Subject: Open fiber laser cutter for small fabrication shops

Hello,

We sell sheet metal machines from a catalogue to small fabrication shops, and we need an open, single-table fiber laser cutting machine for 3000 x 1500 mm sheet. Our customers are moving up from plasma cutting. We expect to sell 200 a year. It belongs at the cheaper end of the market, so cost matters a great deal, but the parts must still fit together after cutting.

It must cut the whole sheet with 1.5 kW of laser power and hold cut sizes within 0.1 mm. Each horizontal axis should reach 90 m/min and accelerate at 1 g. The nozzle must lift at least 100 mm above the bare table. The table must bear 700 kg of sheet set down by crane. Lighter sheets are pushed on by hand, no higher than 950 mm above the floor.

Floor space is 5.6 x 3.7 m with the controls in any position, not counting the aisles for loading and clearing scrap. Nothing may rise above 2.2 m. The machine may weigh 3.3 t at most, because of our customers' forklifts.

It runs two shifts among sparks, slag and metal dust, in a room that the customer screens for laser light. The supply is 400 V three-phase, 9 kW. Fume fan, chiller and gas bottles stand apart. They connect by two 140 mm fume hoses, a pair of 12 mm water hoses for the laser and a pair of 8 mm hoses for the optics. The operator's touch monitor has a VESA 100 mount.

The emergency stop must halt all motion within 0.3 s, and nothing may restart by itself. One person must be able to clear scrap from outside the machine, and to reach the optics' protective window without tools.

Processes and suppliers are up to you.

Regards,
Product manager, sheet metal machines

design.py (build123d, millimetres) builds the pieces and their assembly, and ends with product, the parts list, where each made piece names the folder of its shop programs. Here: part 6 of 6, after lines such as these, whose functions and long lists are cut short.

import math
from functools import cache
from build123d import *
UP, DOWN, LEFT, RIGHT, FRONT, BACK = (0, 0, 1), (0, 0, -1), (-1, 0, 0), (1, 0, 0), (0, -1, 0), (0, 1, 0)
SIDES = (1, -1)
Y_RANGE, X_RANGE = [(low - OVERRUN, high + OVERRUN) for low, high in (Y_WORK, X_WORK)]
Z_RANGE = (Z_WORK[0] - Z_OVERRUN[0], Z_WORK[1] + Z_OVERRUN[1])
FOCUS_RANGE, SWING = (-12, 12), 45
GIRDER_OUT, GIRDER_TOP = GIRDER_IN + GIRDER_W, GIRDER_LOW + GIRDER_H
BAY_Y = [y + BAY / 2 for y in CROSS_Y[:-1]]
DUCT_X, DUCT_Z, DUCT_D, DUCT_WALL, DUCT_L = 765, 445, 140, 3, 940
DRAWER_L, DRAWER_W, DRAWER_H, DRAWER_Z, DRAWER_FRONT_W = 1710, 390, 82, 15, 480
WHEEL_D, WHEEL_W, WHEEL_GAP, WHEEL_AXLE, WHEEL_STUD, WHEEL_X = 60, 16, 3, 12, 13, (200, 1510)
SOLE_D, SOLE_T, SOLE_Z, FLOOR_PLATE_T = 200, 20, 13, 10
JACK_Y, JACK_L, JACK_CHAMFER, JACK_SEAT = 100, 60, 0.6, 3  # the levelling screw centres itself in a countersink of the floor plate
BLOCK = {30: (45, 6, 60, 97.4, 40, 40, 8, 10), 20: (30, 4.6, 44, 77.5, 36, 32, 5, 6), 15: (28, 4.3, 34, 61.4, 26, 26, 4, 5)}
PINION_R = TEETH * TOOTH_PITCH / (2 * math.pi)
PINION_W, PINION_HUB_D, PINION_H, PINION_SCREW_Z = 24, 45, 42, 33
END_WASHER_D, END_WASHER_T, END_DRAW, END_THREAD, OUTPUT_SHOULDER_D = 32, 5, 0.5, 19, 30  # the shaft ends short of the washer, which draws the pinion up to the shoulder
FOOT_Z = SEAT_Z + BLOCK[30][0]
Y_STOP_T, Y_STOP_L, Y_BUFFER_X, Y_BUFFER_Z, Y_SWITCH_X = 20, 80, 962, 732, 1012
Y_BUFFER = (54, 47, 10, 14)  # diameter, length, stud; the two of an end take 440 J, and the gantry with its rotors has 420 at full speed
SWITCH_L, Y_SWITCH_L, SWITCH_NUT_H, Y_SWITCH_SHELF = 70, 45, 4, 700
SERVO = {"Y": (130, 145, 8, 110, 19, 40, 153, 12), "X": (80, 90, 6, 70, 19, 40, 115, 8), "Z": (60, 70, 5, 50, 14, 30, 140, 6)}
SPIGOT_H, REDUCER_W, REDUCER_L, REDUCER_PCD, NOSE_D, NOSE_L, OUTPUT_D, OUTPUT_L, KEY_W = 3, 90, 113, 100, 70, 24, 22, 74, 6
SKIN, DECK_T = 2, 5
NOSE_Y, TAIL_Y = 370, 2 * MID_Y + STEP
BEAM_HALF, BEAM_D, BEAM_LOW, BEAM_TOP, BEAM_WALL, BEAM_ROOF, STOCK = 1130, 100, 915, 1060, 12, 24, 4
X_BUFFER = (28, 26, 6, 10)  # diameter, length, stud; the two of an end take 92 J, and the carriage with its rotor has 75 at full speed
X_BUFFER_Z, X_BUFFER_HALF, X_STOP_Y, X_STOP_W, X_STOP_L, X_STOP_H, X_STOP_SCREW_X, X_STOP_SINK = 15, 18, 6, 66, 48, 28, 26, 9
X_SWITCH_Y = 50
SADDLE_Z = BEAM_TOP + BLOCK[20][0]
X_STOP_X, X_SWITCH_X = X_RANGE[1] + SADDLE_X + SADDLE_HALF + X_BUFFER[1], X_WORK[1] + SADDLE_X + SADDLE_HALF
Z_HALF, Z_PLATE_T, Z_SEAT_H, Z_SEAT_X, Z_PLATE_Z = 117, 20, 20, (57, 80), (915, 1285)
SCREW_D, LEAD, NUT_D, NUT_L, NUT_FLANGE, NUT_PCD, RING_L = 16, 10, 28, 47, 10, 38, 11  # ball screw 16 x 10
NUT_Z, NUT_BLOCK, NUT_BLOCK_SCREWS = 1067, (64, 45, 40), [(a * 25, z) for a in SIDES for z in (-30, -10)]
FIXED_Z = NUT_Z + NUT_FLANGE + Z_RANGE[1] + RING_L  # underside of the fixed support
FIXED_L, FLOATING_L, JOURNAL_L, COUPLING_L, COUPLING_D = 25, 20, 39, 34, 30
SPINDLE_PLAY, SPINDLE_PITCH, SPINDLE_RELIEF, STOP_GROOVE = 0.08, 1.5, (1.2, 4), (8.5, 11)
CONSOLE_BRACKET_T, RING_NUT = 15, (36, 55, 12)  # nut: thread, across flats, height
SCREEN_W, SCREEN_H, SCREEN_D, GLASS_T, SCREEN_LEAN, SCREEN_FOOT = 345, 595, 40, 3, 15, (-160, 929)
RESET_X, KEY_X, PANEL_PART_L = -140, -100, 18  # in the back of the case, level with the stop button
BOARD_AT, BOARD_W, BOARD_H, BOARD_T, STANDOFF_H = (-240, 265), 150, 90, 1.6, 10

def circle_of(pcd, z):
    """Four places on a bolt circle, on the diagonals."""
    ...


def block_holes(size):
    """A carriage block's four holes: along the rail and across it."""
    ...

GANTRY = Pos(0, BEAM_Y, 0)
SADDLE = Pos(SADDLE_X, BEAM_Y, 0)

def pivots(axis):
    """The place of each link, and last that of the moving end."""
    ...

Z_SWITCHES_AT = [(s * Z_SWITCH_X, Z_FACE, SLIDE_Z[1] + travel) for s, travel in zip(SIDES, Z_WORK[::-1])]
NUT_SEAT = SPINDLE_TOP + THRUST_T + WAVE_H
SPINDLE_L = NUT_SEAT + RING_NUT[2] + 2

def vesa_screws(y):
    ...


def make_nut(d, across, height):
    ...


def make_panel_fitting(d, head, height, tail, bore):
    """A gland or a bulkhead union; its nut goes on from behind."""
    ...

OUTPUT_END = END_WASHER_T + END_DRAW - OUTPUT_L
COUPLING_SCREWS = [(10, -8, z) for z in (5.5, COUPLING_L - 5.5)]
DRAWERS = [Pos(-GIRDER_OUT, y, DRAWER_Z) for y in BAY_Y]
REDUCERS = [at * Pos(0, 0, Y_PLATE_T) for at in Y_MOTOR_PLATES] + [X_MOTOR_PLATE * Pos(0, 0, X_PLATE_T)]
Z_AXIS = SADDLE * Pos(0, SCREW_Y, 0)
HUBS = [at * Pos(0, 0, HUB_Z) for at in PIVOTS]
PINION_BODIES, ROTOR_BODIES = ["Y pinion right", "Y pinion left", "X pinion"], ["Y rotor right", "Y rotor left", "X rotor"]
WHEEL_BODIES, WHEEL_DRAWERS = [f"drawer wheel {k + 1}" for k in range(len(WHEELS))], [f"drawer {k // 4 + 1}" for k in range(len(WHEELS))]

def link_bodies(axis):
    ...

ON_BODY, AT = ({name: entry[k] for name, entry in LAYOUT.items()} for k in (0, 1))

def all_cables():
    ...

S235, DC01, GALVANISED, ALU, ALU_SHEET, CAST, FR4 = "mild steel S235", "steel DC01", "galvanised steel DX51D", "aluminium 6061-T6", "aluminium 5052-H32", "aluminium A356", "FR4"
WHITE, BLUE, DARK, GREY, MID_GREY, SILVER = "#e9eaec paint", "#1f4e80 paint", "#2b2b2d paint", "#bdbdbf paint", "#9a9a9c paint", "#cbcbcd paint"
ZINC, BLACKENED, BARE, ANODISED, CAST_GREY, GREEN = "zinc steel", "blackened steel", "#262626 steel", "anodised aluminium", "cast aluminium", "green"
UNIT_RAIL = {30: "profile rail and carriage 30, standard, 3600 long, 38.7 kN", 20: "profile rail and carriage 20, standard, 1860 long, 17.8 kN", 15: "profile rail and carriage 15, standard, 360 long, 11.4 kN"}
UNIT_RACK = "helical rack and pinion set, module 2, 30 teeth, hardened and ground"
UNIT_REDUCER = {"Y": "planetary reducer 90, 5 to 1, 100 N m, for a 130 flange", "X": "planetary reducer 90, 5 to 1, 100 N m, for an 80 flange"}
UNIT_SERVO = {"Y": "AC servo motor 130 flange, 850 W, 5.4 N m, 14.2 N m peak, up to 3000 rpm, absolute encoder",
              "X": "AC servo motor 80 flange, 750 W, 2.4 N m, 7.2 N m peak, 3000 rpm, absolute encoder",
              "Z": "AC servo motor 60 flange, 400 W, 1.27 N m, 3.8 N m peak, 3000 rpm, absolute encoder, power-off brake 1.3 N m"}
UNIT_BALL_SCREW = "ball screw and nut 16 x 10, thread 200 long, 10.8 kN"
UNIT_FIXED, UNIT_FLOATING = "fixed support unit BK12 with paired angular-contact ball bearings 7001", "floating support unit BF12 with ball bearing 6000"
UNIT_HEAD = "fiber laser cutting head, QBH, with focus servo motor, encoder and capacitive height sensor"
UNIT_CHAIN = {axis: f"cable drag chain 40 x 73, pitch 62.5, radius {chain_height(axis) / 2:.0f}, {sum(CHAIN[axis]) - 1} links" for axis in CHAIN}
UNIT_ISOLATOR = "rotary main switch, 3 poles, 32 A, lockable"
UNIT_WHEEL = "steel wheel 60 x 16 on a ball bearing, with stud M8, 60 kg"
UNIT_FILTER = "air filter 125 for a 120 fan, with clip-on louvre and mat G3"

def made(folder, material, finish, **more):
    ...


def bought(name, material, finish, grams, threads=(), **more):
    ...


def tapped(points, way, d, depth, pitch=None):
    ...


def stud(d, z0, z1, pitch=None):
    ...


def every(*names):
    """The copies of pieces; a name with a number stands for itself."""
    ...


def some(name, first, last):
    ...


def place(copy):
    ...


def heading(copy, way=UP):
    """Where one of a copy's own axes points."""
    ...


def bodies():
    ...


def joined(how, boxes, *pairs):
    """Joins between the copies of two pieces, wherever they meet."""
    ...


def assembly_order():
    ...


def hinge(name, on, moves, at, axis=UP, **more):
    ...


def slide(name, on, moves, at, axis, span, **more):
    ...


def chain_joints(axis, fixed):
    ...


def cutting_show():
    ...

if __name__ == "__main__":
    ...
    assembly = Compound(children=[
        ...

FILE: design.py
        *[at * make_panel_fitting(32, 40, 34, 12, 16) for at in AT["Mains gland"]],  # Mains gland
        *[at * make_nut(32, 41, 6) for at in AT["Mains gland nut"]],  # Mains gland nut
        *[at * make_panel_fitting(20, 24, 18, 18, 12) for at in AT["Bulkhead union"]],  # Bulkhead union
        *[at * make_panel_fitting(20, 24, 18, 18, 8) for at in AT["Head water union"]],  # Head water union
        *[at * make_nut(20, 24, 5) for at in AT["Bulkhead union nut"]],  # Bulkhead union nut
    ])
    boxes = {copy: child.bounding_box(optimal=False) for copy, child in zip(every(*AT), assembly.children)}
    turns = 180 / math.pi / PINION_R  # degrees of a pinion for each mm
    bulkheads = ("Front bulkhead", "Bulkhead", "Rear bulkhead")

    product = {
        "name": "Fiber laser cutting machine",
        "yearly": 200,
        "pieces": {
            "Way cover bellows Y front": bought("folded way cover bellows, flame-resistant coated fabric, Y front", "fabric", "black fabric", 1400),
            "Way cover bellows Y rear": bought("folded way cover bellows, flame-resistant coated fabric, Y rear", "fabric", "black fabric", 1400),
            "Way cover bellows X left": bought("folded way cover bellows, flame-resistant coated fabric, X left", "fabric", "black fabric", 800),
            "Way cover bellows X right": bought("folded way cover bellows, flame-resistant coated fabric, X right", "fabric", "black fabric", 800),
            "Cable chain link Y": bought(UNIT_CHAIN["Y"], "PA6-GF30", "black plastic", 75),
            "Cable chain cap Y": bought(UNIT_CHAIN["Y"], "PA6-GF30", "#2f9fdc plastic", 2),
            "Cable chain fixed end Y": bought(UNIT_CHAIN["Y"], "PA6-GF30", "black plastic", 65),
            "Cable chain moving end Y": bought(UNIT_CHAIN["Y"], "PA6-GF30", "black plastic", 65),
            "Cable chain strain relief Y": bought(UNIT_CHAIN["Y"], "TPU", "black rubber", 20),
            "Y chain screw, thread lock": {"bought": "ISO7380 M5x16"},
            "Cable chain link X": bought(UNIT_CHAIN["X"], "PA6-GF30", "black plastic", 75),
            "Cable chain cap X": bought(UNIT_CHAIN["X"], "PA6-GF30", "#2f9fdc plastic", 2),
            "Cable chain fixed end X": bought(UNIT_CHAIN["X"], "PA6-GF30", "black plastic", 65),
            "Cable chain moving end X": bought(UNIT_CHAIN["X"], "PA6-GF30", "black plastic", 65),
            "Cable chain strain relief X": bought(UNIT_CHAIN["X"], "TPU", "black rubber", 20),
            "X chain screw, thread lock": {"bought": "ISO7380 M5x16"},
            "Cable chain link Z": bought(UNIT_CHAIN["Z"], "PA6-GF30", "black plastic", 75),
            "Cable chain cap Z": bought(UNIT_CHAIN["Z"], "PA6-GF30", "#2f9fdc plastic", 2),
            "Cable chain fixed end Z": bought(UNIT_CHAIN["Z"], "PA6-GF30", "black plastic", 65),
            "Cable chain moving end Z": bought(UNIT_CHAIN["Z"], "PA6-GF30", "black plastic", 65),
            "Cable chain strain relief Z": bought(UNIT_CHAIN["Z"], "TPU", "black rubber", 20),
            "Z chain screw, thread lock": {"bought": "ISO7380 M5x16"},
            "Chain tray nut": {"bought": "CLINCH M5"},
            "Side girder": made("side_girder", S235, DARK),
            "Girder cap": made("girder_cap", S235, DARK),
            "Cross member": made("cross_member", S235, DARK),
            "Front bulkhead": made("front_bulkhead", S235, DARK),
            "Bulkhead": made("bulkhead", S235, DARK),
            "Rear bulkhead": made("rear_bulkhead", S235, DARK),
            "Fume panel": made("fume_panel", S235, DARK),
            "Fume grille": made("fume_grille", S235, DARK),
            "Grille screw": {"bought": "ISO7380 M5x8"},
            "Funnel plate": made("funnel_plate", S235, DARK),
            "Funnel cheek": made("funnel_cheek", S235, DARK),
            "Fume duct": made("fume_duct", S235, DARK),
            "Leg": made("leg", S235, DARK),
            "Sole": made("sole", S235, DARK, threads=tapped([(0, JACK_Y, SOLE_T)], UP, 20, SOLE_T)),
            "Floor plate": made("floor_plate", S235, DARK),
            "Levelling screw": {"bought": "ISO4017 M20x60"},
            "Levelling nut": {"bought": "ISO4032 M20"},
            "Runner": made("runner", S235, DARK),
            "Shelf bearer": made("shelf_bearer", S235, DARK),
            "Shelf": made("shelf", S235, DARK),
            "Source post": made("source_post", S235, DARK),
            "Rail seat": made("rail_seat", S235, DARK),
            "Seat shim": bought("slotted steel shim pack 30 x 35, 2 thick, leaves of 0.02 to 1", "stainless steel", "stainless steel", 12),
            "Seat screw": {"bought": "ISO4762 M8x35"},
            "Y stop": made("y_stop", S235, DARK, threads=tapped([(0, 0, Y_BUFFER_Z - GIRDER_TOP)], FRONT, Y_BUFFER[2], Y_BUFFER[3] + 3)),
            "Y switch bracket": made("y_switch_bracket", S235, DARK),
            "Bellows wall": made("bellows_wall", S235, DARK),
            "Cover lug": made("cover_lug", S235, DARK),
            "Panel post": made("panel_post", S235, WHITE),
            "Trough arm": made("trough_arm", S235, DARK),
            "Console bracket": made("console_bracket", S235, DARK),
            "Deck bearer": made("deck_bearer", S235, DARK),
            "Table side": made("table_side", S235, DARK),
            "Table end": made("table_end", S235, DARK),
            "Deck ledge": made("deck_ledge", S235, DARK),
            "Slat carrier": made("slat_carrier", S235, DARK),
            "Slat": made("slat", S235, BARE),
            "Drawer pan": made("drawer_pan", DC01, DARK),
            "Drawer side": made("drawer_side", DC01, DARK),
            "Drawer front": made("drawer_front", DC01, DARK),
            "Drawer wheel": bought(UNIT_WHEEL, "steel", ZINC, 300),
            "Drawer wheel stud": bought(UNIT_WHEEL, "steel", ZINC, 35, stud(8, 0, -WHEEL_STUD)),
            "Drawer wheel nut": {"bought": "ISO7040 M8"},
            "Front deck": made("front_deck", S235, WHITE),
            "Rear deck": made("rear_deck", S235, WHITE),
            "Deck band": made("deck_band", DC01, WHITE),

            "Band soffit": made("band_soffit", DC01, WHITE),
            "Groove strip": made("groove_strip", DC01, WHITE),
            "Deck post": made("deck_post", S235, WHITE),
            "Nose top": made("nose_top", DC01, WHITE),
            "Front panel": made("front_panel", DC01, WHITE),
            "Front skirt": made("front_skirt", DC01, WHITE),
            "Front ledge": made("front_ledge", DC01, WHITE),
            "Front riser": made("front_riser", DC01, WHITE),
            "Nose bottom": made("nose_bottom", DC01, WHITE),
            "Tail top": made("tail_top", DC01, WHITE),
            "Tail bottom": made("tail_bottom", DC01, WHITE),
            "Rear wall left": made("rear_wall_left", DC01, WHITE),
            "Rear wall right": made("rear_wall_right", DC01, WHITE),
            "Cabinet wall": made("cabinet_wall", DC01, WHITE),
            "Cabinet floor": made("cabinet_floor", DC01, WHITE),
            "Cable entry": bought("slit cable entry grommet 72 x 36, 21 ways, for 2 mm sheet", "rubber EPDM", "black rubber", 35),
            "Front stripe": made("front_stripe", DC01, BLUE),
            "Step plate": made("step_plate", DC01, WHITE),
            "Side band": made("side_band", DC01, WHITE),
            "Side panel": made("side_panel", DC01, WHITE),
            "Side stripe": made("side_stripe", DC01, BLUE),
            "Trough liner": made("trough_liner", DC01, WHITE),
            "Trough panel": made("trough_panel", DC01, WHITE),
            "Y chain tray": made("y_chain_tray", DC01, WHITE),
            "Y tray stand": made("y_tray_stand", S235, WHITE),
            "Service panel": made("service_panel", DC01, WHITE),
            "Door gasket": bought("self-adhesive EPDM foam gasket strip 22 x 3", "foam", "black foam", 20),
            "Deck hatch": made("deck_hatch", S235, WHITE),
            "Hatch screw": {"bought": "ISO7380 M5x10"},
            "Side band screw": {"bought": "ISO7380 M6x12"},
            "Side panel screw": {"bought": "ISO7380 M6x12"},
            "Y tray screw": {"bought": "ISO7380 M6x12"},
            "End cap screw": {"bought": "ISO7380 M6x12"},
            "Deck screw": {"bought": "ISO7380 M5x12"},
            "Service panel nut": {"bought": "CLINCH M5"},
            "Service panel screw": {"bought": "ISO7380 M5x10"},
            "Ball unit": bought("ball transfer unit 25.4, two-hole flange, 45 kg", "steel", ZINC, 190),
            "Ball unit screw": {"bought": "ISO7380 M5x8"},
            "Y rail": bought(UNIT_RAIL[30], "bearing steel", "ground steel", 16100),
            "Y rail block": bought(UNIT_RAIL[30], "bearing steel", "ground steel", 880, tapped([(u, v, BLOCK[30][0]) for u, v in block_holes(30)], UP, *BLOCK[30][6:])),
            "Y rail screw": {"bought": "ISO4762 M8x30"},
            "Rack": bought(UNIT_RACK, "steel C45", "ground steel", 6700),
            "Y rack screw": {"bought": "ISO4762 M6x30"},
            "Y limit switch": bought("inductive proximity limit switch M12 x 1, short, 4 mm, factor 1, NPN NC, 24 V", "brass", "nickel", 25, stud(12, 0, 10 - Y_SWITCH_L)),
            "Y buffer": bought("profile damper 54 x 47, stud M10, 220 J", "TPE", "black plastic", 60, stud(Y_BUFFER[2], 0, -Y_BUFFER[3])),
            "Limit switch": bought("inductive proximity limit switch M12 x 1, 4 mm, factor 1, NPN NC, 24 V", "brass", "nickel", 35, stud(12, 0, 10 - SWITCH_L)),
            "Z low limit switch": bought("inductive proximity limit switch M12 x 1, 4 mm, factor 1, NPN NO, 24 V", "brass", "nickel", 35, stud(12, 0, 10 - SWITCH_L)),
            "Limit switch nut": bought("thin lock nut M12 x 1", "brass", "nickel", 4, tapped([(0, 0, SWITCH_NUT_H)], UP, 12, SWITCH_NUT_H)),
            "Foot plate right": made("foot_plate_right", ALU, ANODISED),
            "Foot plate left": made("foot_plate_left", ALU, ANODISED),
            "Y block screw": {"bought": "ISO4762 M8x20"},
            "Beam dowel": {"bought": "ISO2338 8x30"},
            "Crossbeam": made("crossbeam", CAST, CAST_GREY, threads=tapped([(s * X_SWITCH_X, X_SWITCH_Y, BEAM_TOP) for s in SIDES], UP, 12, BEAM_ROOF)),
            "Beam washer": {"bought": "ISO7089 M10"},
            "Beam screw": {"bought": "ISO4762 M10x45"},
            "Y motor plate": made("y_motor_plate", S235, BLACKENED),
            "Y motor plate washer": {"bought": "ISO7089 M8"},
            "Y motor plate screw": {"bought": "ISO4762 M8x25"},
            "Push plate": made("push_plate", S235, BLACKENED),
            "Push plate screw": {"bought": "ISO10642 M6x16"},
            "Mesh set screw, thread lock": {"bought": "ISO4026 M6x12"},
            "Y reducer": bought(UNIT_REDUCER["Y"], "aluminium", "anodised aluminium", 2400, tapped(circle_of(REDUCER_PCD, 0), DOWN, 6, 14) + tapped(circle_of(SERVO["Y"][1], REDUCER_L), UP, 8, 18)),
            "Y reducer output": bought(UNIT_REDUCER["Y"], "alloy steel", "ground steel", 1100, tapped([(0, 0, OUTPUT_END)], DOWN, 8, END_THREAD)),
            "Y reducer input": bought(UNIT_REDUCER["Y"], "alloy steel", "ground steel", 350),
            "Y servo": bought(UNIT_SERVO["Y"], "aluminium", "black paint", 4300),
            "Y servo rotor": bought(UNIT_SERVO["Y"], "steel", "ground steel", 1200),
            "Y servo screw": {"bought": "ISO4762 M8x25"},
            "X reducer": bought(UNIT_REDUCER["X"], "aluminium", "anodised aluminium", 2000, tapped(circle_of(REDUCER_PCD, 0), DOWN, 6, 14) + tapped(circle_of(SERVO["X"][1], REDUCER_L), UP, 6, 14)),
            "X reducer output": bought(UNIT_REDUCER["X"], "alloy steel", "ground steel", 1100, tapped([(0, 0, OUTPUT_END)], DOWN, 8, END_THREAD)),
            "X reducer input": bought(UNIT_REDUCER["X"], "alloy steel", "ground steel", 350),
            "X servo": bought(UNIT_SERVO["X"], "aluminium", "black paint", 1900),
            "X servo rotor": bought(UNIT_SERVO["X"], "steel", "ground steel", 500),
            "X servo screw": {"bought": "ISO4762 M6x20"},
            "Reducer screw": {"bought": "ISO4762 M6x16"},
            "Pinion": bought(UNIT_RACK, "alloy steel", "blackened steel", 650, tapped([(PINION_HUB_D / 2, 0, PINION_SCREW_Z)], RIGHT, 6, 8.9)),
            "Pinion set screw, thread lock": {"bought": "ISO4026 M6x8"},
            "Pinion end washer": bought("countersunk shaft end washer 32 x 5, for M8", "steel", BLACKENED, 27),
            "Pinion end screw, thread lock": {"bought": "ISO10642 M8x20"},
            "Y bellows plate": made("y_bellows_plate", S235, DARK),
            "Y bellows plate screw, thread lock": {"bought": "ISO7380 M5x10"},
            "Y dog": bought("steel spacer 20 x 25, for M5", "steel", ZINC, 57),
            "Y dog screw, thread lock": {"bought": "ISO4762 M5x35"},
            "X rail": bought(UNIT_RAIL[20], "bearing steel", "ground steel", 4110),
            "X rail block": bought(UNIT_RAIL[20], "bearing steel", "ground steel", 300, tapped([(u, v, BLOCK[20][0]) for u, v in block_holes(20)], UP, *BLOCK[20][6:])),
            "X rail screw": {"bought": "ISO4762 M5x20"},
            "X rack screw": {"bought": "ISO4762 M6x30"},
            "X stop": made("x_stop", ALU, ANODISED, threads=tapped([(0, s * X_BUFFER_HALF, X_BUFFER_Z) for s in SIDES], LEFT, X_BUFFER[2], X_BUFFER[3] + 2)),
            "X stop screw": {"bought": "ISO4762 M8x35"},
            "X buffer": bought("profile damper 28 x 26, stud M6, 46 J", "TPE", "black plastic", 12, stud(X_BUFFER[2], 0, -X_BUFFER[3])),
            "Fascia": made("fascia", DC01, WHITE),
            "Arch liner": made("arch_liner", DC01, WHITE),
            "Liner screw, thread lock": {"bought": "ISO7380 M5x8"},
            "End back right": made("end_back_right", DC01, WHITE),
            "End back left": made("end_back_left", DC01, WHITE),
            "End cover right": made("end_cover_right", DC01, WHITE),
            "End cover left": made("end_cover_left", DC01, WHITE),
            "Fascia trim": made("fascia_trim", ALU_SHEET, SILVER),
            "End bracket": made("end_bracket", DC01, WHITE),
            "End bracket screw, thread lock": {"bought": "ISO7380 M6x12"},
            "End bracket nut": {"bought": "CLINCH M5"},
            "End back nut": {"bought": "CLINCH M5"},
            "End back screw, thread lock": {"bought": "ISO7380 M5x8"},
            "Cover angle": made("cover_angle", S235, WHITE),
            "Edge guard": bought("self-adhesive edge guard strip for 2 mm sheet", "rubber EPDM", "black rubber", 6),
            "End cover screw, thread lock": {"bought": "ISO7380 M5x8"},
            "Y chain bracket": made("y_chain_bracket", S235, WHITE),
            "Tray bracket": made("tray_bracket", S235, WHITE),
            "Tray bracket screw, thread lock": {"bought": "ISO7380 M6x16"},
            "X chain tray": made("x_chain_tray", DC01, WHITE),
            "X tray screw, thread lock": {"bought": "ISO7380 M5x8"},
            "Oil distributor": bought("metering oil distributor, 4 ways", "brass", "brass", 150),
            "Oil distributor screw": {"bought": "ISO4762 M6x20"},
            "Saddle": made("saddle", ALU, ANODISED),
            "X block screw": {"bought": "ISO4762 M5x20"},
            "X striker": made("x_striker", ALU, ANODISED),
            "X striker screw, thread lock": {"bought": "ISO4762 M8x30"},
            "Gusset": made("gusset", ALU, ANODISED),
            "Gusset foot screw": {"bought": "ISO4762 M6x25"},
            "X motor plate": made("x_motor_plate", ALU, ANODISED),
            "X motor plate washer": {"bought": "ISO7089 M8"},
            "X motor plate screw": {"bought": "ISO4762 M8x45"},
            "X bellows plate": made("x_bellows_plate", S235, DARK),
            "X bellows plate screw, thread lock": {"bought": "ISO7380 M5x10"},
            "Saddle guard": made("saddle_guard", DC01, DARK),
            "Saddle guard screw, thread lock": {"bought": "ISO7380 M5x10"},
            "X chain arm": made("x_chain_arm", S235, ZINC),
            "X chain arm screw, thread lock": {"bought": "ISO7380 M6x16"},
            "Z plate": made("z_plate", ALU, ANODISED, threads=tapped(Z_SWITCHES_AT, FRONT, 12, Z_PLATE_T)),
            "Z plate screw": {"bought": "ISO4762 M8x25"},
            "Z dowel": {"bought": "ISO2338 6x20"},
            "Gusset screw": {"bought": "ISO4762 M6x25"},
            "Z rail": bought(UNIT_RAIL[15], "bearing steel", "ground steel", 520),
            "Z rail block": bought(UNIT_RAIL[15], "bearing steel", "ground steel", 180, tapped([(u, v, BLOCK[15][0]) for u, v in block_holes(15)], UP, *BLOCK[15][6:])),
            "Z rail screw": {"bought": "ISO4762 M4x20"},
            "Ball screw": bought(UNIT_BALL_SCREW, "bearing steel", "ground steel", 400, stud(12, FIXED_Z + FIXED_L, FIXED_Z + JOURNAL_L)),
            "Ball nut": bought(UNIT_BALL_SCREW, "bearing steel", "grey steel", 240),
            "Nut block": made("nut_block", ALU, ANODISED),
            "Ball nut screw": {"bought": "ISO4762 M5x20"},
            "Z buffer": bought("polyurethane ring buffer 18 x 26 x 11, self-adhesive", "TPU", "yellow rubber", 4),
            "Fixed support": bought(UNIT_FIXED, "steel", "blackened steel", 340),
            "Fixed support bearing": bought(UNIT_FIXED, "bearing steel", "ground steel", 50),
            "Floating support": bought(UNIT_FLOATING, "steel", "blackened steel", 280),
            "Floating support bearing": bought(UNIT_FLOATING, "bearing steel", "ground steel", 20),
            "Bearing lock nut": bought("bearing lock nut M12 x 1", "steel", "blackened steel", 18, tapped([(0, 0, 10)], UP, 12, 10)),
            "Support screw": {"bought": "ISO4762 M6x45"},
            "Coupling": bought("backlash-free jaw coupling 30, clamp hubs 10 and 14, 7 N m", "aluminium", "anodised aluminium", 50, tapped([(x, 0.6, z) for x, _, z in COUPLING_SCREWS], FRONT, 3, 10)),
            "Coupling screw": {"bought": "ISO4762 M3x12"},
            "Z motor bracket": made("z_motor_bracket", ALU, ANODISED),
            "Z bracket screw": {"bought": "ISO4762 M6x25"},
            "Z servo": bought(UNIT_SERVO["Z"], "aluminium", "black paint", 1450),
            "Z servo rotor": bought(UNIT_SERVO["Z"], "steel", "ground steel", 350),
            "Z servo screw": {"bought": "ISO4762 M5x16"},
            "Z slide": made("z_slide", ALU, ANODISED),
            "Z block screw": {"bought": "ISO4762 M4x12"},
            "Nut block screw": {"bought": "ISO4762 M5x20"},
            "Cutting head": bought(UNIT_HEAD, "aluminium", "anodised aluminium", 3200, stud(34, 18, 34, 1)),
            "Focus lens": bought(UNIT_HEAD, "glass", "clear", 120),
            "Head lock ring": bought(UNIT_HEAD, "stainless steel", "stainless steel", 90, tapped([(0, 0, 34)], UP, 34, 16, 1)),
            "Ceramic ring": bought(UNIT_HEAD, "ceramic", "white ceramic", 15, tapped([(0, 0, 7)], UP, 11, 7, 0.75)),
            "Nozzle": bought("laser cutting nozzle 28, M11 x 0.75, bore 2", "copper", "copper", 20, stud(11, 11, 16, 0.75)),
            "Head screw": {"bought": "ISO4762 M6x16"},
            "Chain mast": made("chain_mast", S235, WHITE),
            "Chain shield": made("chain_shield", DC01, WHITE),
            "Mast screw, thread lock": {"bought": "ISO7380 M6x16"},
            "Z cover": made("z_cover", DC01, BLUE),
            "Z cover lid": made("z_cover_lid", DC01, BLUE),
            "Z cover thumb screw": bought("knurled thumb screw M5 x 10, low, DIN 653, nylon patch", "steel", ZINC, 11, stud(5, 0, -10)),
            "Housing side right": made("housing_side_right", DC01, WHITE),
            "Housing side left": made("housing_side_left", DC01, WHITE),
            "Housing back": made("housing_back", DC01, WHITE),
            "Z chain post": made("z_chain_post", S235, WHITE),
            "Z post screw, thread lock": {"bought": "ISO7380 M6x16"},
            "Housing rear screw, thread lock": {"bought": "ISO7380 M5x8"},
            "Housing screw, thread lock": {"bought": "ISO7380 M5x10"},
            "Console arm": made("console_arm", S235, GREY),
            "Console post": made("console_post", S235, GREY),
            "Tube cap": made("tube_cap", S235, GREY),
            "Elbow cheek": made("elbow_cheek", S235, MID_GREY),
            "Elbow back": made("elbow_back", S235, MID_GREY),
            "Elbow throat": made("elbow_throat", S235, MID_GREY),
            "Pivot spindle": made("pivot_spindle", S235, GREY, threads=stud(RING_NUT[0], NUT_SEAT + SPINDLE_RELIEF[1], SPINDLE_L, SPINDLE_PITCH)),
            "Swing stop pin": bought("hardened dowel pin 8 m6 x 30, steel, ISO 8734", "hardened steel", "ground steel", 12),
            "Pivot hub": made("pivot_hub", ALU, ANODISED),
            "Pivot bush": bought("flanged plain bush 40 x 44 x 30, flange 52, plastic", "acetal", "cream plastic", 14),
            "Pivot thrust washer": bought("hardened thrust washer 40 x 52 x 1", "hardened steel", "ground steel", 7),
            "Pivot wave washer": bought("wave spring washer 40 x 52 x 0.8, 4 waves, 3.2 free, 600 N at 2", "spring steel", "blackened steel", 5, flexible=True),
            "Spindle grommet": bought("flanged cable sleeve grommet 21 x 25, cut to length", "rubber EPDM", "black rubber", 30),
            "Pivot lock nut": bought("self-locking hex lock nut M36 x 1.5", "steel", ZINC, 150, tapped([(0, 0, RING_NUT[2])], UP, RING_NUT[0], RING_NUT[2], SPINDLE_PITCH)),
            "Swing hub screw": {"bought": "ISO4762 M8x30"},
            "Screen stand": made("screen_stand", S235, GREY),
            "Stand screw, thread lock": {"bought": "ISO4762 M8x25"},
            "Keyboard tray": made("keyboard_tray", ALU_SHEET, SILVER),
            "Tray rim": made("tray_rim", ALU, SILVER),
            "Keyboard tray screw": {"bought": "ISO10642 M5x16"},
            "Screen case": made("screen_case", DC01, GREY),
            "Screen": bought("open-frame touch monitor 24 inch, 24 V 30 W, VESA 100", "glass", "#060c18 paint", 4800, tapped(vesa_screws(SCREEN_D - SKIN), BACK, 4, 10)),
            "Screen screw": {"bought": "ISO4762 M4x20"},
            "Screen grommet": bought("sleeve grommet 34 x 40 x 13", "rubber EPDM", "black rubber", 8),
            "Stop button": bought("emergency stop mushroom switch, short body, 16 mm hole, two opening contacts", "PA6", "red plastic", 20, stud(16, 0, -30, 1)),
            "Reset button": bought("reset push button, 16 mm hole, one closing contact, 24 V", "PA6", "blue plastic", 10, stud(16, 0, -PANEL_PART_L, 1)),
            "Key switch": bought("key switch, 16 mm hole, two closing contacts, 24 V, key comes out when off", "brass", "nickel", 25, stud(16, 0, -PANEL_PART_L, 1)),
            "Chiller socket": bought("round panel socket 16 mm, 2 poles, keyed, 24 V", "brass", "nickel", 15, stud(16, 0, -PANEL_PART_L, 1)),
            "Panel nut": bought("panel nut M16 x 1", "PA6", "grey plastic", 2, tapped([(0, 0, 4)], UP, 16, 4, 1)),
            "Mounting panel": made("mounting_panel", GALVANISED, ZINC),
            "Control panel": made("control_panel", GALVANISED, ZINC),
            "Mounting panel screw": {"bought": "ISO7380 M6x12"},
            "Y servo drive": bought("servo drive 400 V 1 kW, 3.5 A, 11 A peak, braking resistor, quick-stop input, safe torque off, EtherCAT", "aluminium", "black plastic", 2700),
            "X servo drive": bought("servo drive 400 V 750 W, 2.8 A, 8.5 A peak, braking resistor, quick-stop input, safe torque off, EtherCAT", "aluminium", "black plastic", 2200),
            "Z servo drive": bought("servo drive 400 V 400 W, 1.9 A, 5.5 A peak, braking resistor, quick-stop input, safe torque off, brake output 24 V with varistor, EtherCAT", "aluminium", "black plastic", 1600),
            "Contactor": bought("contactor, 3 poles, 25 A, coil 24 V", "PC V0", "grey plastic", 400),
            "Circuit breaker": bought("miniature circuit breaker, 3 poles, C25 A", "PC V0", "white plastic", 350),
            "Source breaker": bought("miniature circuit breaker, 3 poles, C16 A", "PC V0", "white plastic", 350),
            "Drive breaker": bought("miniature circuit breaker, 3 poles, C10 A", "PC V0", "white plastic", 350),
            "Supply breaker": bought("miniature circuit breaker, 3 poles, C2 A", "PC V0", "white plastic", 350),
            "Safety relay": bought("two-channel safety relay 24 V with monitored reset, instant contacts and contacts delayed 0.5 s", "PC V0", "yellow plastic", 300),
            "Power supply": bought("enclosed power supply 400 V to 24 V, 10 A, 240 W", "aluminium", "aluminium", 1000),
            "Fuse block": bought("fuse terminal block 24 V, 6 ways, fuses of 5 A, 3.15 A and four of 2 A", "PC V0", "grey plastic", 150),
            "Industrial PC": bought("fanless industrial PC with laser motion card, 24 V 60 W", "aluminium", "grey paint", 3500),
            "Height controller": bought("capacitive height controller 24 V 5 W", "PC V0", "black paint", 600),
            "Gas valve block": bought("assist gas manifold with two solenoid valves 24 V 8 W and proportional regulator, oxygen-clean, 25 bar", "brass", "brass", 2200),
            "Oil pump": bought("timed lubrication pump 24 V 20 W, 1 litre", "PC V0", "grey plastic", 1800),
            "Wall unit screw": {"bought": "ISO7380 M4x12"},
            "Wall unit nut": {"bought": "ISO10511 M4"},
            "Earth bar": bought("protective earth terminal bar, 6 ways", "brass", "brass", 250),
            "Unit screw, nylon patch": {"bought": "ISO7380 M4x6"},
            "Board standoff": bought("hexagon standoff M3 x 10, male and female", "brass", "brass", 2, stud(3, 0, -6) + tapped([(0, 0, STANDOFF_H)], UP, 3, 7)),
            "Terminal board": made("terminal_board", FR4, GREEN),
            "Board screw": {"bought": "ISO7380 M3x6"},
            "Earth stud": {"bought": "STUD M6x12"},
            "Earth lug": bought("ring terminal M6, 6 mm2, protective earth", "copper", "tin", 3),
            "Earth nut": {"bought": "ISO7040 M6"},
            "Earth screw, thread lock": {"bought": "ISO7380 M6x12"},
            "Laser source": bought("fiber laser source 1.5 kW, water-cooled, 400 V 5.3 kW, 19 inch, with key switch and interlock", "steel", "light grey paint", 60000),
            "Source screw, thread lock": {"bought": "ISO7380 M6x16"},
            "Fan": bought("axial fan 120 x 120 x 25, 24 V 3 W, 135 m3/h", "PBT", "black plastic", 150),
            "Fan screw": {"bought": "ISO7380 M4x45"},
            "Fan nut": {"bought": "ISO10511 M4"},
            "Filter cover": bought(UNIT_FILTER, "ABS", "light grey plastic", 55),
            "Filter mat": bought(UNIT_FILTER, "felt", "white felt", 4),
            "Outlet screw": {"bought": "ISO7380 M4x20"},
            "Main switch handle": bought(UNIT_ISOLATOR, "PA6", "red plastic", 60, stud(22, 0, -14, 1.5)),
            "Main switch": bought(UNIT_ISOLATOR, "PA6", "grey plastic", 180, tapped([(0, 0, 0)], UP, 22, 14, 1.5)),
            "Mains gland": bought("cable gland M32 x 1.5, cable 14 to 21 mm", "PA6", "black plastic", 35, stud(32, 0, -12, 1.5)),
            "Mains gland nut": bought("lock nut M32 x 1.5", "PA6", "black plastic", 6, tapped([(0, 0, 6)], UP, 32, 6, 1.5)),
            "Bulkhead union": bought("compression bulkhead union 12, M20 x 1, for water", "brass", "nickel", 45, stud(20, 0, -18, 1)),
            "Head water union": bought("compression bulkhead union 8, M20 x 1, for water", "brass", "nickel", 50, stud(20, 0, -18, 1)),
            "Bulkhead union nut": bought("lock nut M20 x 1", "brass", "nickel", 8, tapped([(0, 0, 5)], UP, 20, 5, 1)),
        },
        "bodies": bodies(),
        # MIG welds on bed and console; the covers' seams are TIG stitches, not whole runs
        "joins": joined("weld", boxes,
                        ("Side girder", "Girder cap", "Cross member", *bulkheads, "Fume panel", "Leg", "Runner", "Shelf bearer", "Y stop", "Y switch bracket", "Deck bearer", "Bellows wall", "Cover lug", "Trough arm", "Console bracket"),
                        ("Cross member", *bulkheads), ("Funnel plate", *bulkheads, "Cross member", "Funnel cheek"), ("Fume panel", *bulkheads),
                        ("Fume duct", "Rear bulkhead"), ("Sole", "Leg"), ("Shelf", "Shelf bearer", "Source post"), ("Table side", *bulkheads, "Table end"), ("Table end", "Deck ledge", "Slat carrier"), *zip(some("Slat carrier", 1, 4), some("Slat carrier", 5, 8)),
                        ("Drawer pan", "Drawer side", "Drawer front"), ("Drawer side", "Drawer front"),
                        ("Deck band", "Front deck", "Rear deck", "Band soffit"), ("Band soffit", "Groove strip"), ("Nose top", "Front panel", "Front skirt", "Deck post"),
                        ("Front skirt", "Front ledge", "Front riser", "Nose bottom"), ("Front panel", "Front ledge", "Front riser"),
                        ("Tail top", "Rear wall left", "Rear wall right", "Deck post"), ("Tail bottom", "Rear wall left", "Rear wall right"), ("Rear wall left", "Rear wall right", "Step plate"),
                        ("Cabinet wall", "Tail top", "Rear wall left", "Rear wall right", "Cabinet floor", "Panel post"), ("Cabinet floor", "Rear wall left", "Rear wall right"),
                        ("Fascia", "Arch liner", "End bracket"), ("Cover angle", "Fascia", "End back right", "End back left"), ("End back right", "Y chain bracket"), ("Y chain tray", "Y tray stand"), ("Chain mast", "Chain shield"), ("Z cover", "Z cover lid"),
                        ("Housing back", "Housing side right", "Housing side left"),
                        ("Elbow cheek", "Elbow back", "Elbow throat", "Console arm", "Console post"), ("Tube cap", "Console arm", "Console post"), ("Pivot spindle", "Console arm", "Tube cap-2"))
                 + joined("glue", boxes, ("Front stripe", "Front skirt"), ("Side stripe", "Side panel"), ("Fascia trim", "Fascia"), ("Tray rim", "Keyboard tray"), ("Edge guard", "End back right"), ("Z buffer", "Fixed support", "Floating support"),
                          ("Door gasket", "Rear wall left", "Rear wall right"),
                          *[(f"Way cover bellows Y {end}", "Bellows wall", "Y bellows plate") for end in ("front", "rear")],
                          *[(f"Way cover bellows X {end}", "End bracket", "X bellows plate") for end in ("left", "right")])
                 + joined("press", boxes, ("Beam dowel", "Crossbeam"), *zip(every("Z dowel"), ["Saddle"] * 2 + ["Z plate"] * 2 + ["Z slide"] * 2), ("Cable entry", "Cabinet wall"),
                          ("Swing stop pin", "Pivot spindle"), ("Pivot bush", "Pivot hub"), ("Ball screw", "Floating support bearing"),
                          ("Chain tray nut", "Y chain tray", "X chain tray"), ("Service panel nut", "Rear wall left", "Rear wall right"), ("End bracket nut", "End bracket"),
                          ("End back nut", "End back right", "End back left"), *zip(every("Earth stud"), every("Shelf", "Rear wall left", "Service panel")), ("Spindle grommet", "Pivot spindle"), ("Screen grommet", "Screen stand"))
                 + joined("rests", boxes, ("Slat", "Slat carrier"), ("Levelling screw", "Floor plate"))
                 + joined("clamp", boxes, ("Coupling", "Ball screw", "Z servo rotor")),
        "joints": [
            slide("Y", "frame", "gantry", GANTRY * Pos(0, 0, FOOT_Z), BACK, Y_RANGE),
            slide("X", "gantry", "saddle", SADDLE * Pos(0, 0, SADDLE_Z), RIGHT, X_RANGE),
            slide("Z", "saddle", "slide", Z_AXIS * Pos(0, 0, NUT_Z), UP, Z_RANGE),
            slide("focus", "slide", "focus", place("Focus lens-1"), UP, FOCUS_RANGE),
            *[hinge(body, on, body, at) for bodies_of in (PINION_BODIES, ROTOR_BODIES) for body, on, at in zip(bodies_of, ("gantry", "gantry", "saddle"), REDUCERS)],
            hinge("Z screw", "saddle", "Z screw", Z_AXIS * Pos(0, 0, FIXED_Z)),
            hinge("console swing", "frame", "console arm", HUBS[0], range=[-SWING, SWING], holds_by=["Pivot thrust washer-1", "Pivot bush-2"]),
            hinge("console swivel", "console arm", "console", HUBS[1], range=[-SWING, SWING], holds_by=["Pivot thrust washer-2", "Pivot bush-4"]),
            *[slide(f"drawer {k + 1}", "frame", f"drawer {k + 1}", at, LEFT, (0, DRAWER_L), comes_out=True, lifts_off=True) for k, at in enumerate(DRAWERS)],
            *[hinge(body, drawer, body, at, BACK) for body, drawer, at in zip(WHEEL_BODIES, WHEEL_DRAWERS, AT["Drawer wheel"])],
            *chain_joints("Y", "frame"), *chain_joints("X", "gantry"), *chain_joints("Z", "saddle"),
        ],
        "loops": [{"between": [link_bodies(axis)[-1], body], "at": list(pivots(axis)[-1].position), "axis": heading(f"Cable chain link {axis}-1", FRONT)}
                  for axis, body in (("Y", "gantry"), ("X", "saddle"), ("Z", "slide"))],
        "stops": [{"joint": joint, "at": s * SWING, "between": [f"Swing stop pin-{2 * k - 1}", f"Pivot hub-{k}"]} for k, joint in ((1, "console swing"), (2, "console swivel")) for s in SIDES],
        "couples": [
            *[{"follows": body, "drive": axis, "ratio": s * turns, "between": [f"Pinion-{k + 1}", f"Rack-{2 * k + 1}"], "unit": True}
              for k, (body, axis, s) in enumerate(zip(PINION_BODIES, "YYX", (1, -1, -1)))],
            *[{"follows": rotor, "drive": pinion, "ratio": 5, "between": [f"{axis} reducer input-{k}", f"{axis} reducer output-{k}"], "unit": True}
              for rotor, pinion, axis, k in zip(ROTOR_BODIES, PINION_BODIES, "YYX", (1, 2, 1))],
            {"follows": "Z screw", "drive": "Z", "ratio": -360 / LEAD, "between": ["Ball screw-1", "Ball nut-1"], "unit": True},
        ],
        "slings": [[copy, *ends] for names, ends in ((("Way cover bellows Y front", "Way cover bellows Y rear"), ("frame", "gantry")), (("Way cover bellows X left", "Way cover bellows X right"), ("gantry", "saddle")))
                   for copy in every(*names)],
        # A Y servo gives its rated force up to 1000 mm/s, and less from there to full speed
        "drives": [
            *[{"joint": "Y", "by": [f"Y servo-{k}", f"Y servo rotor-{k}"], "rated": 800, "peak": 2100, "speed": 1667, "brake": False} for k in (1, 2)],
            {"joint": "X", "by": ["X servo-1", "X servo rotor-1"], "rated": 355, "peak": 1070, "speed": 1667, "brake": False},
            {"joint": "Z", "by": ["Z servo-1", "Z servo rotor-1"], "rated": 710, "peak": 2100, "speed": 500, "brake": True},
            {"joint": "focus", "by": ["Cutting head-1", "Focus lens-1"], "rated": 15, "peak": 30, "speed": 100, "brake": False},  # estimated; the motor is inside the bought head
        ],
        "tools": [{"on": "Nozzle-1", "at": list(place("Nozzle-1").position), "payload_kg": 0}],  # the head is the tool, and carries nothing
        "carries": [{"on": every("Slat"), "newtons": 7000}],  # a full sheet of 20 mm steel
        # Rails: 400 V, three phases, from the mains gland through the main switch and a C25 breaker. From there a C2 feeds the power supply, and the contactor
        #   a C16 for the source (5.3 kW) and a C10 for the four drives (3 kW). 24 V, 10 A goes from the power supply to the fuse block, with a fuse each for
        #   PC and screen (5 A), safety relay with contactor and terminal board (3.15 A), height controller, oil pump, fans and the Z drive's brake output (2 A).
        # Earth: from the incoming cable to the earth bar, and from there to drives, bed, cabinet, service panels and crossbeam; source and motors have it in their leads.
        # Y servos: a drive each, power and encoder leads through the Y chain. X and Z servos: through the Y and X chains.
        # Z brake: a lead of its own from the Z drive, which closes the brake before it lets go of the motor, and at once if it trips.
        # Focus motor and height sensor: from the height controller, one lead through all three chains, beside fiber, two water hoses and the gas hose.
        # Six limit switches and the chiller's flow alarm: to the terminal board, and from there to the motion card; a switch that trips starts the quick stop.
        # Gas valves: from the board's relays; the regulator has its setpoint from the motion card.
        # Stop button: two channels through post and arm to the safety relay (stop category 1). At once it drops the source's enable and the board's 24 V, which shuts the gas,
        #   Nothing starts again until the reset button is pressed. The key switch lies in the source's enable; both are on the console, in the stop button's lead.
        # Water: the chiller has one circuit for the source, and one for fiber plug and head, which lose 0.5 bar in their hoses (bore 6) at 1.5 l/min.
        "cables": all_cables(),
        "order": assembly_order(),
        "show": cutting_show(),
        "spec": {"grams": 2750000,
                 "size": [None, 4570, 1890], "volts": 400, "watts": 9000, "mates": [["Screen stand-1", "VESA 100"]],
                 # The fume fan stands apart, and draws from the first bay to the mouth of each duct
                 "flows": [{"of": "air", "in": [s * DUCT_X, BAY_Y[0], DUCT_Z], "out": [s * DUCT_X, TAIL_Y - 10, DUCT_Z], "bore": 125} for s in SIDES]},
    }
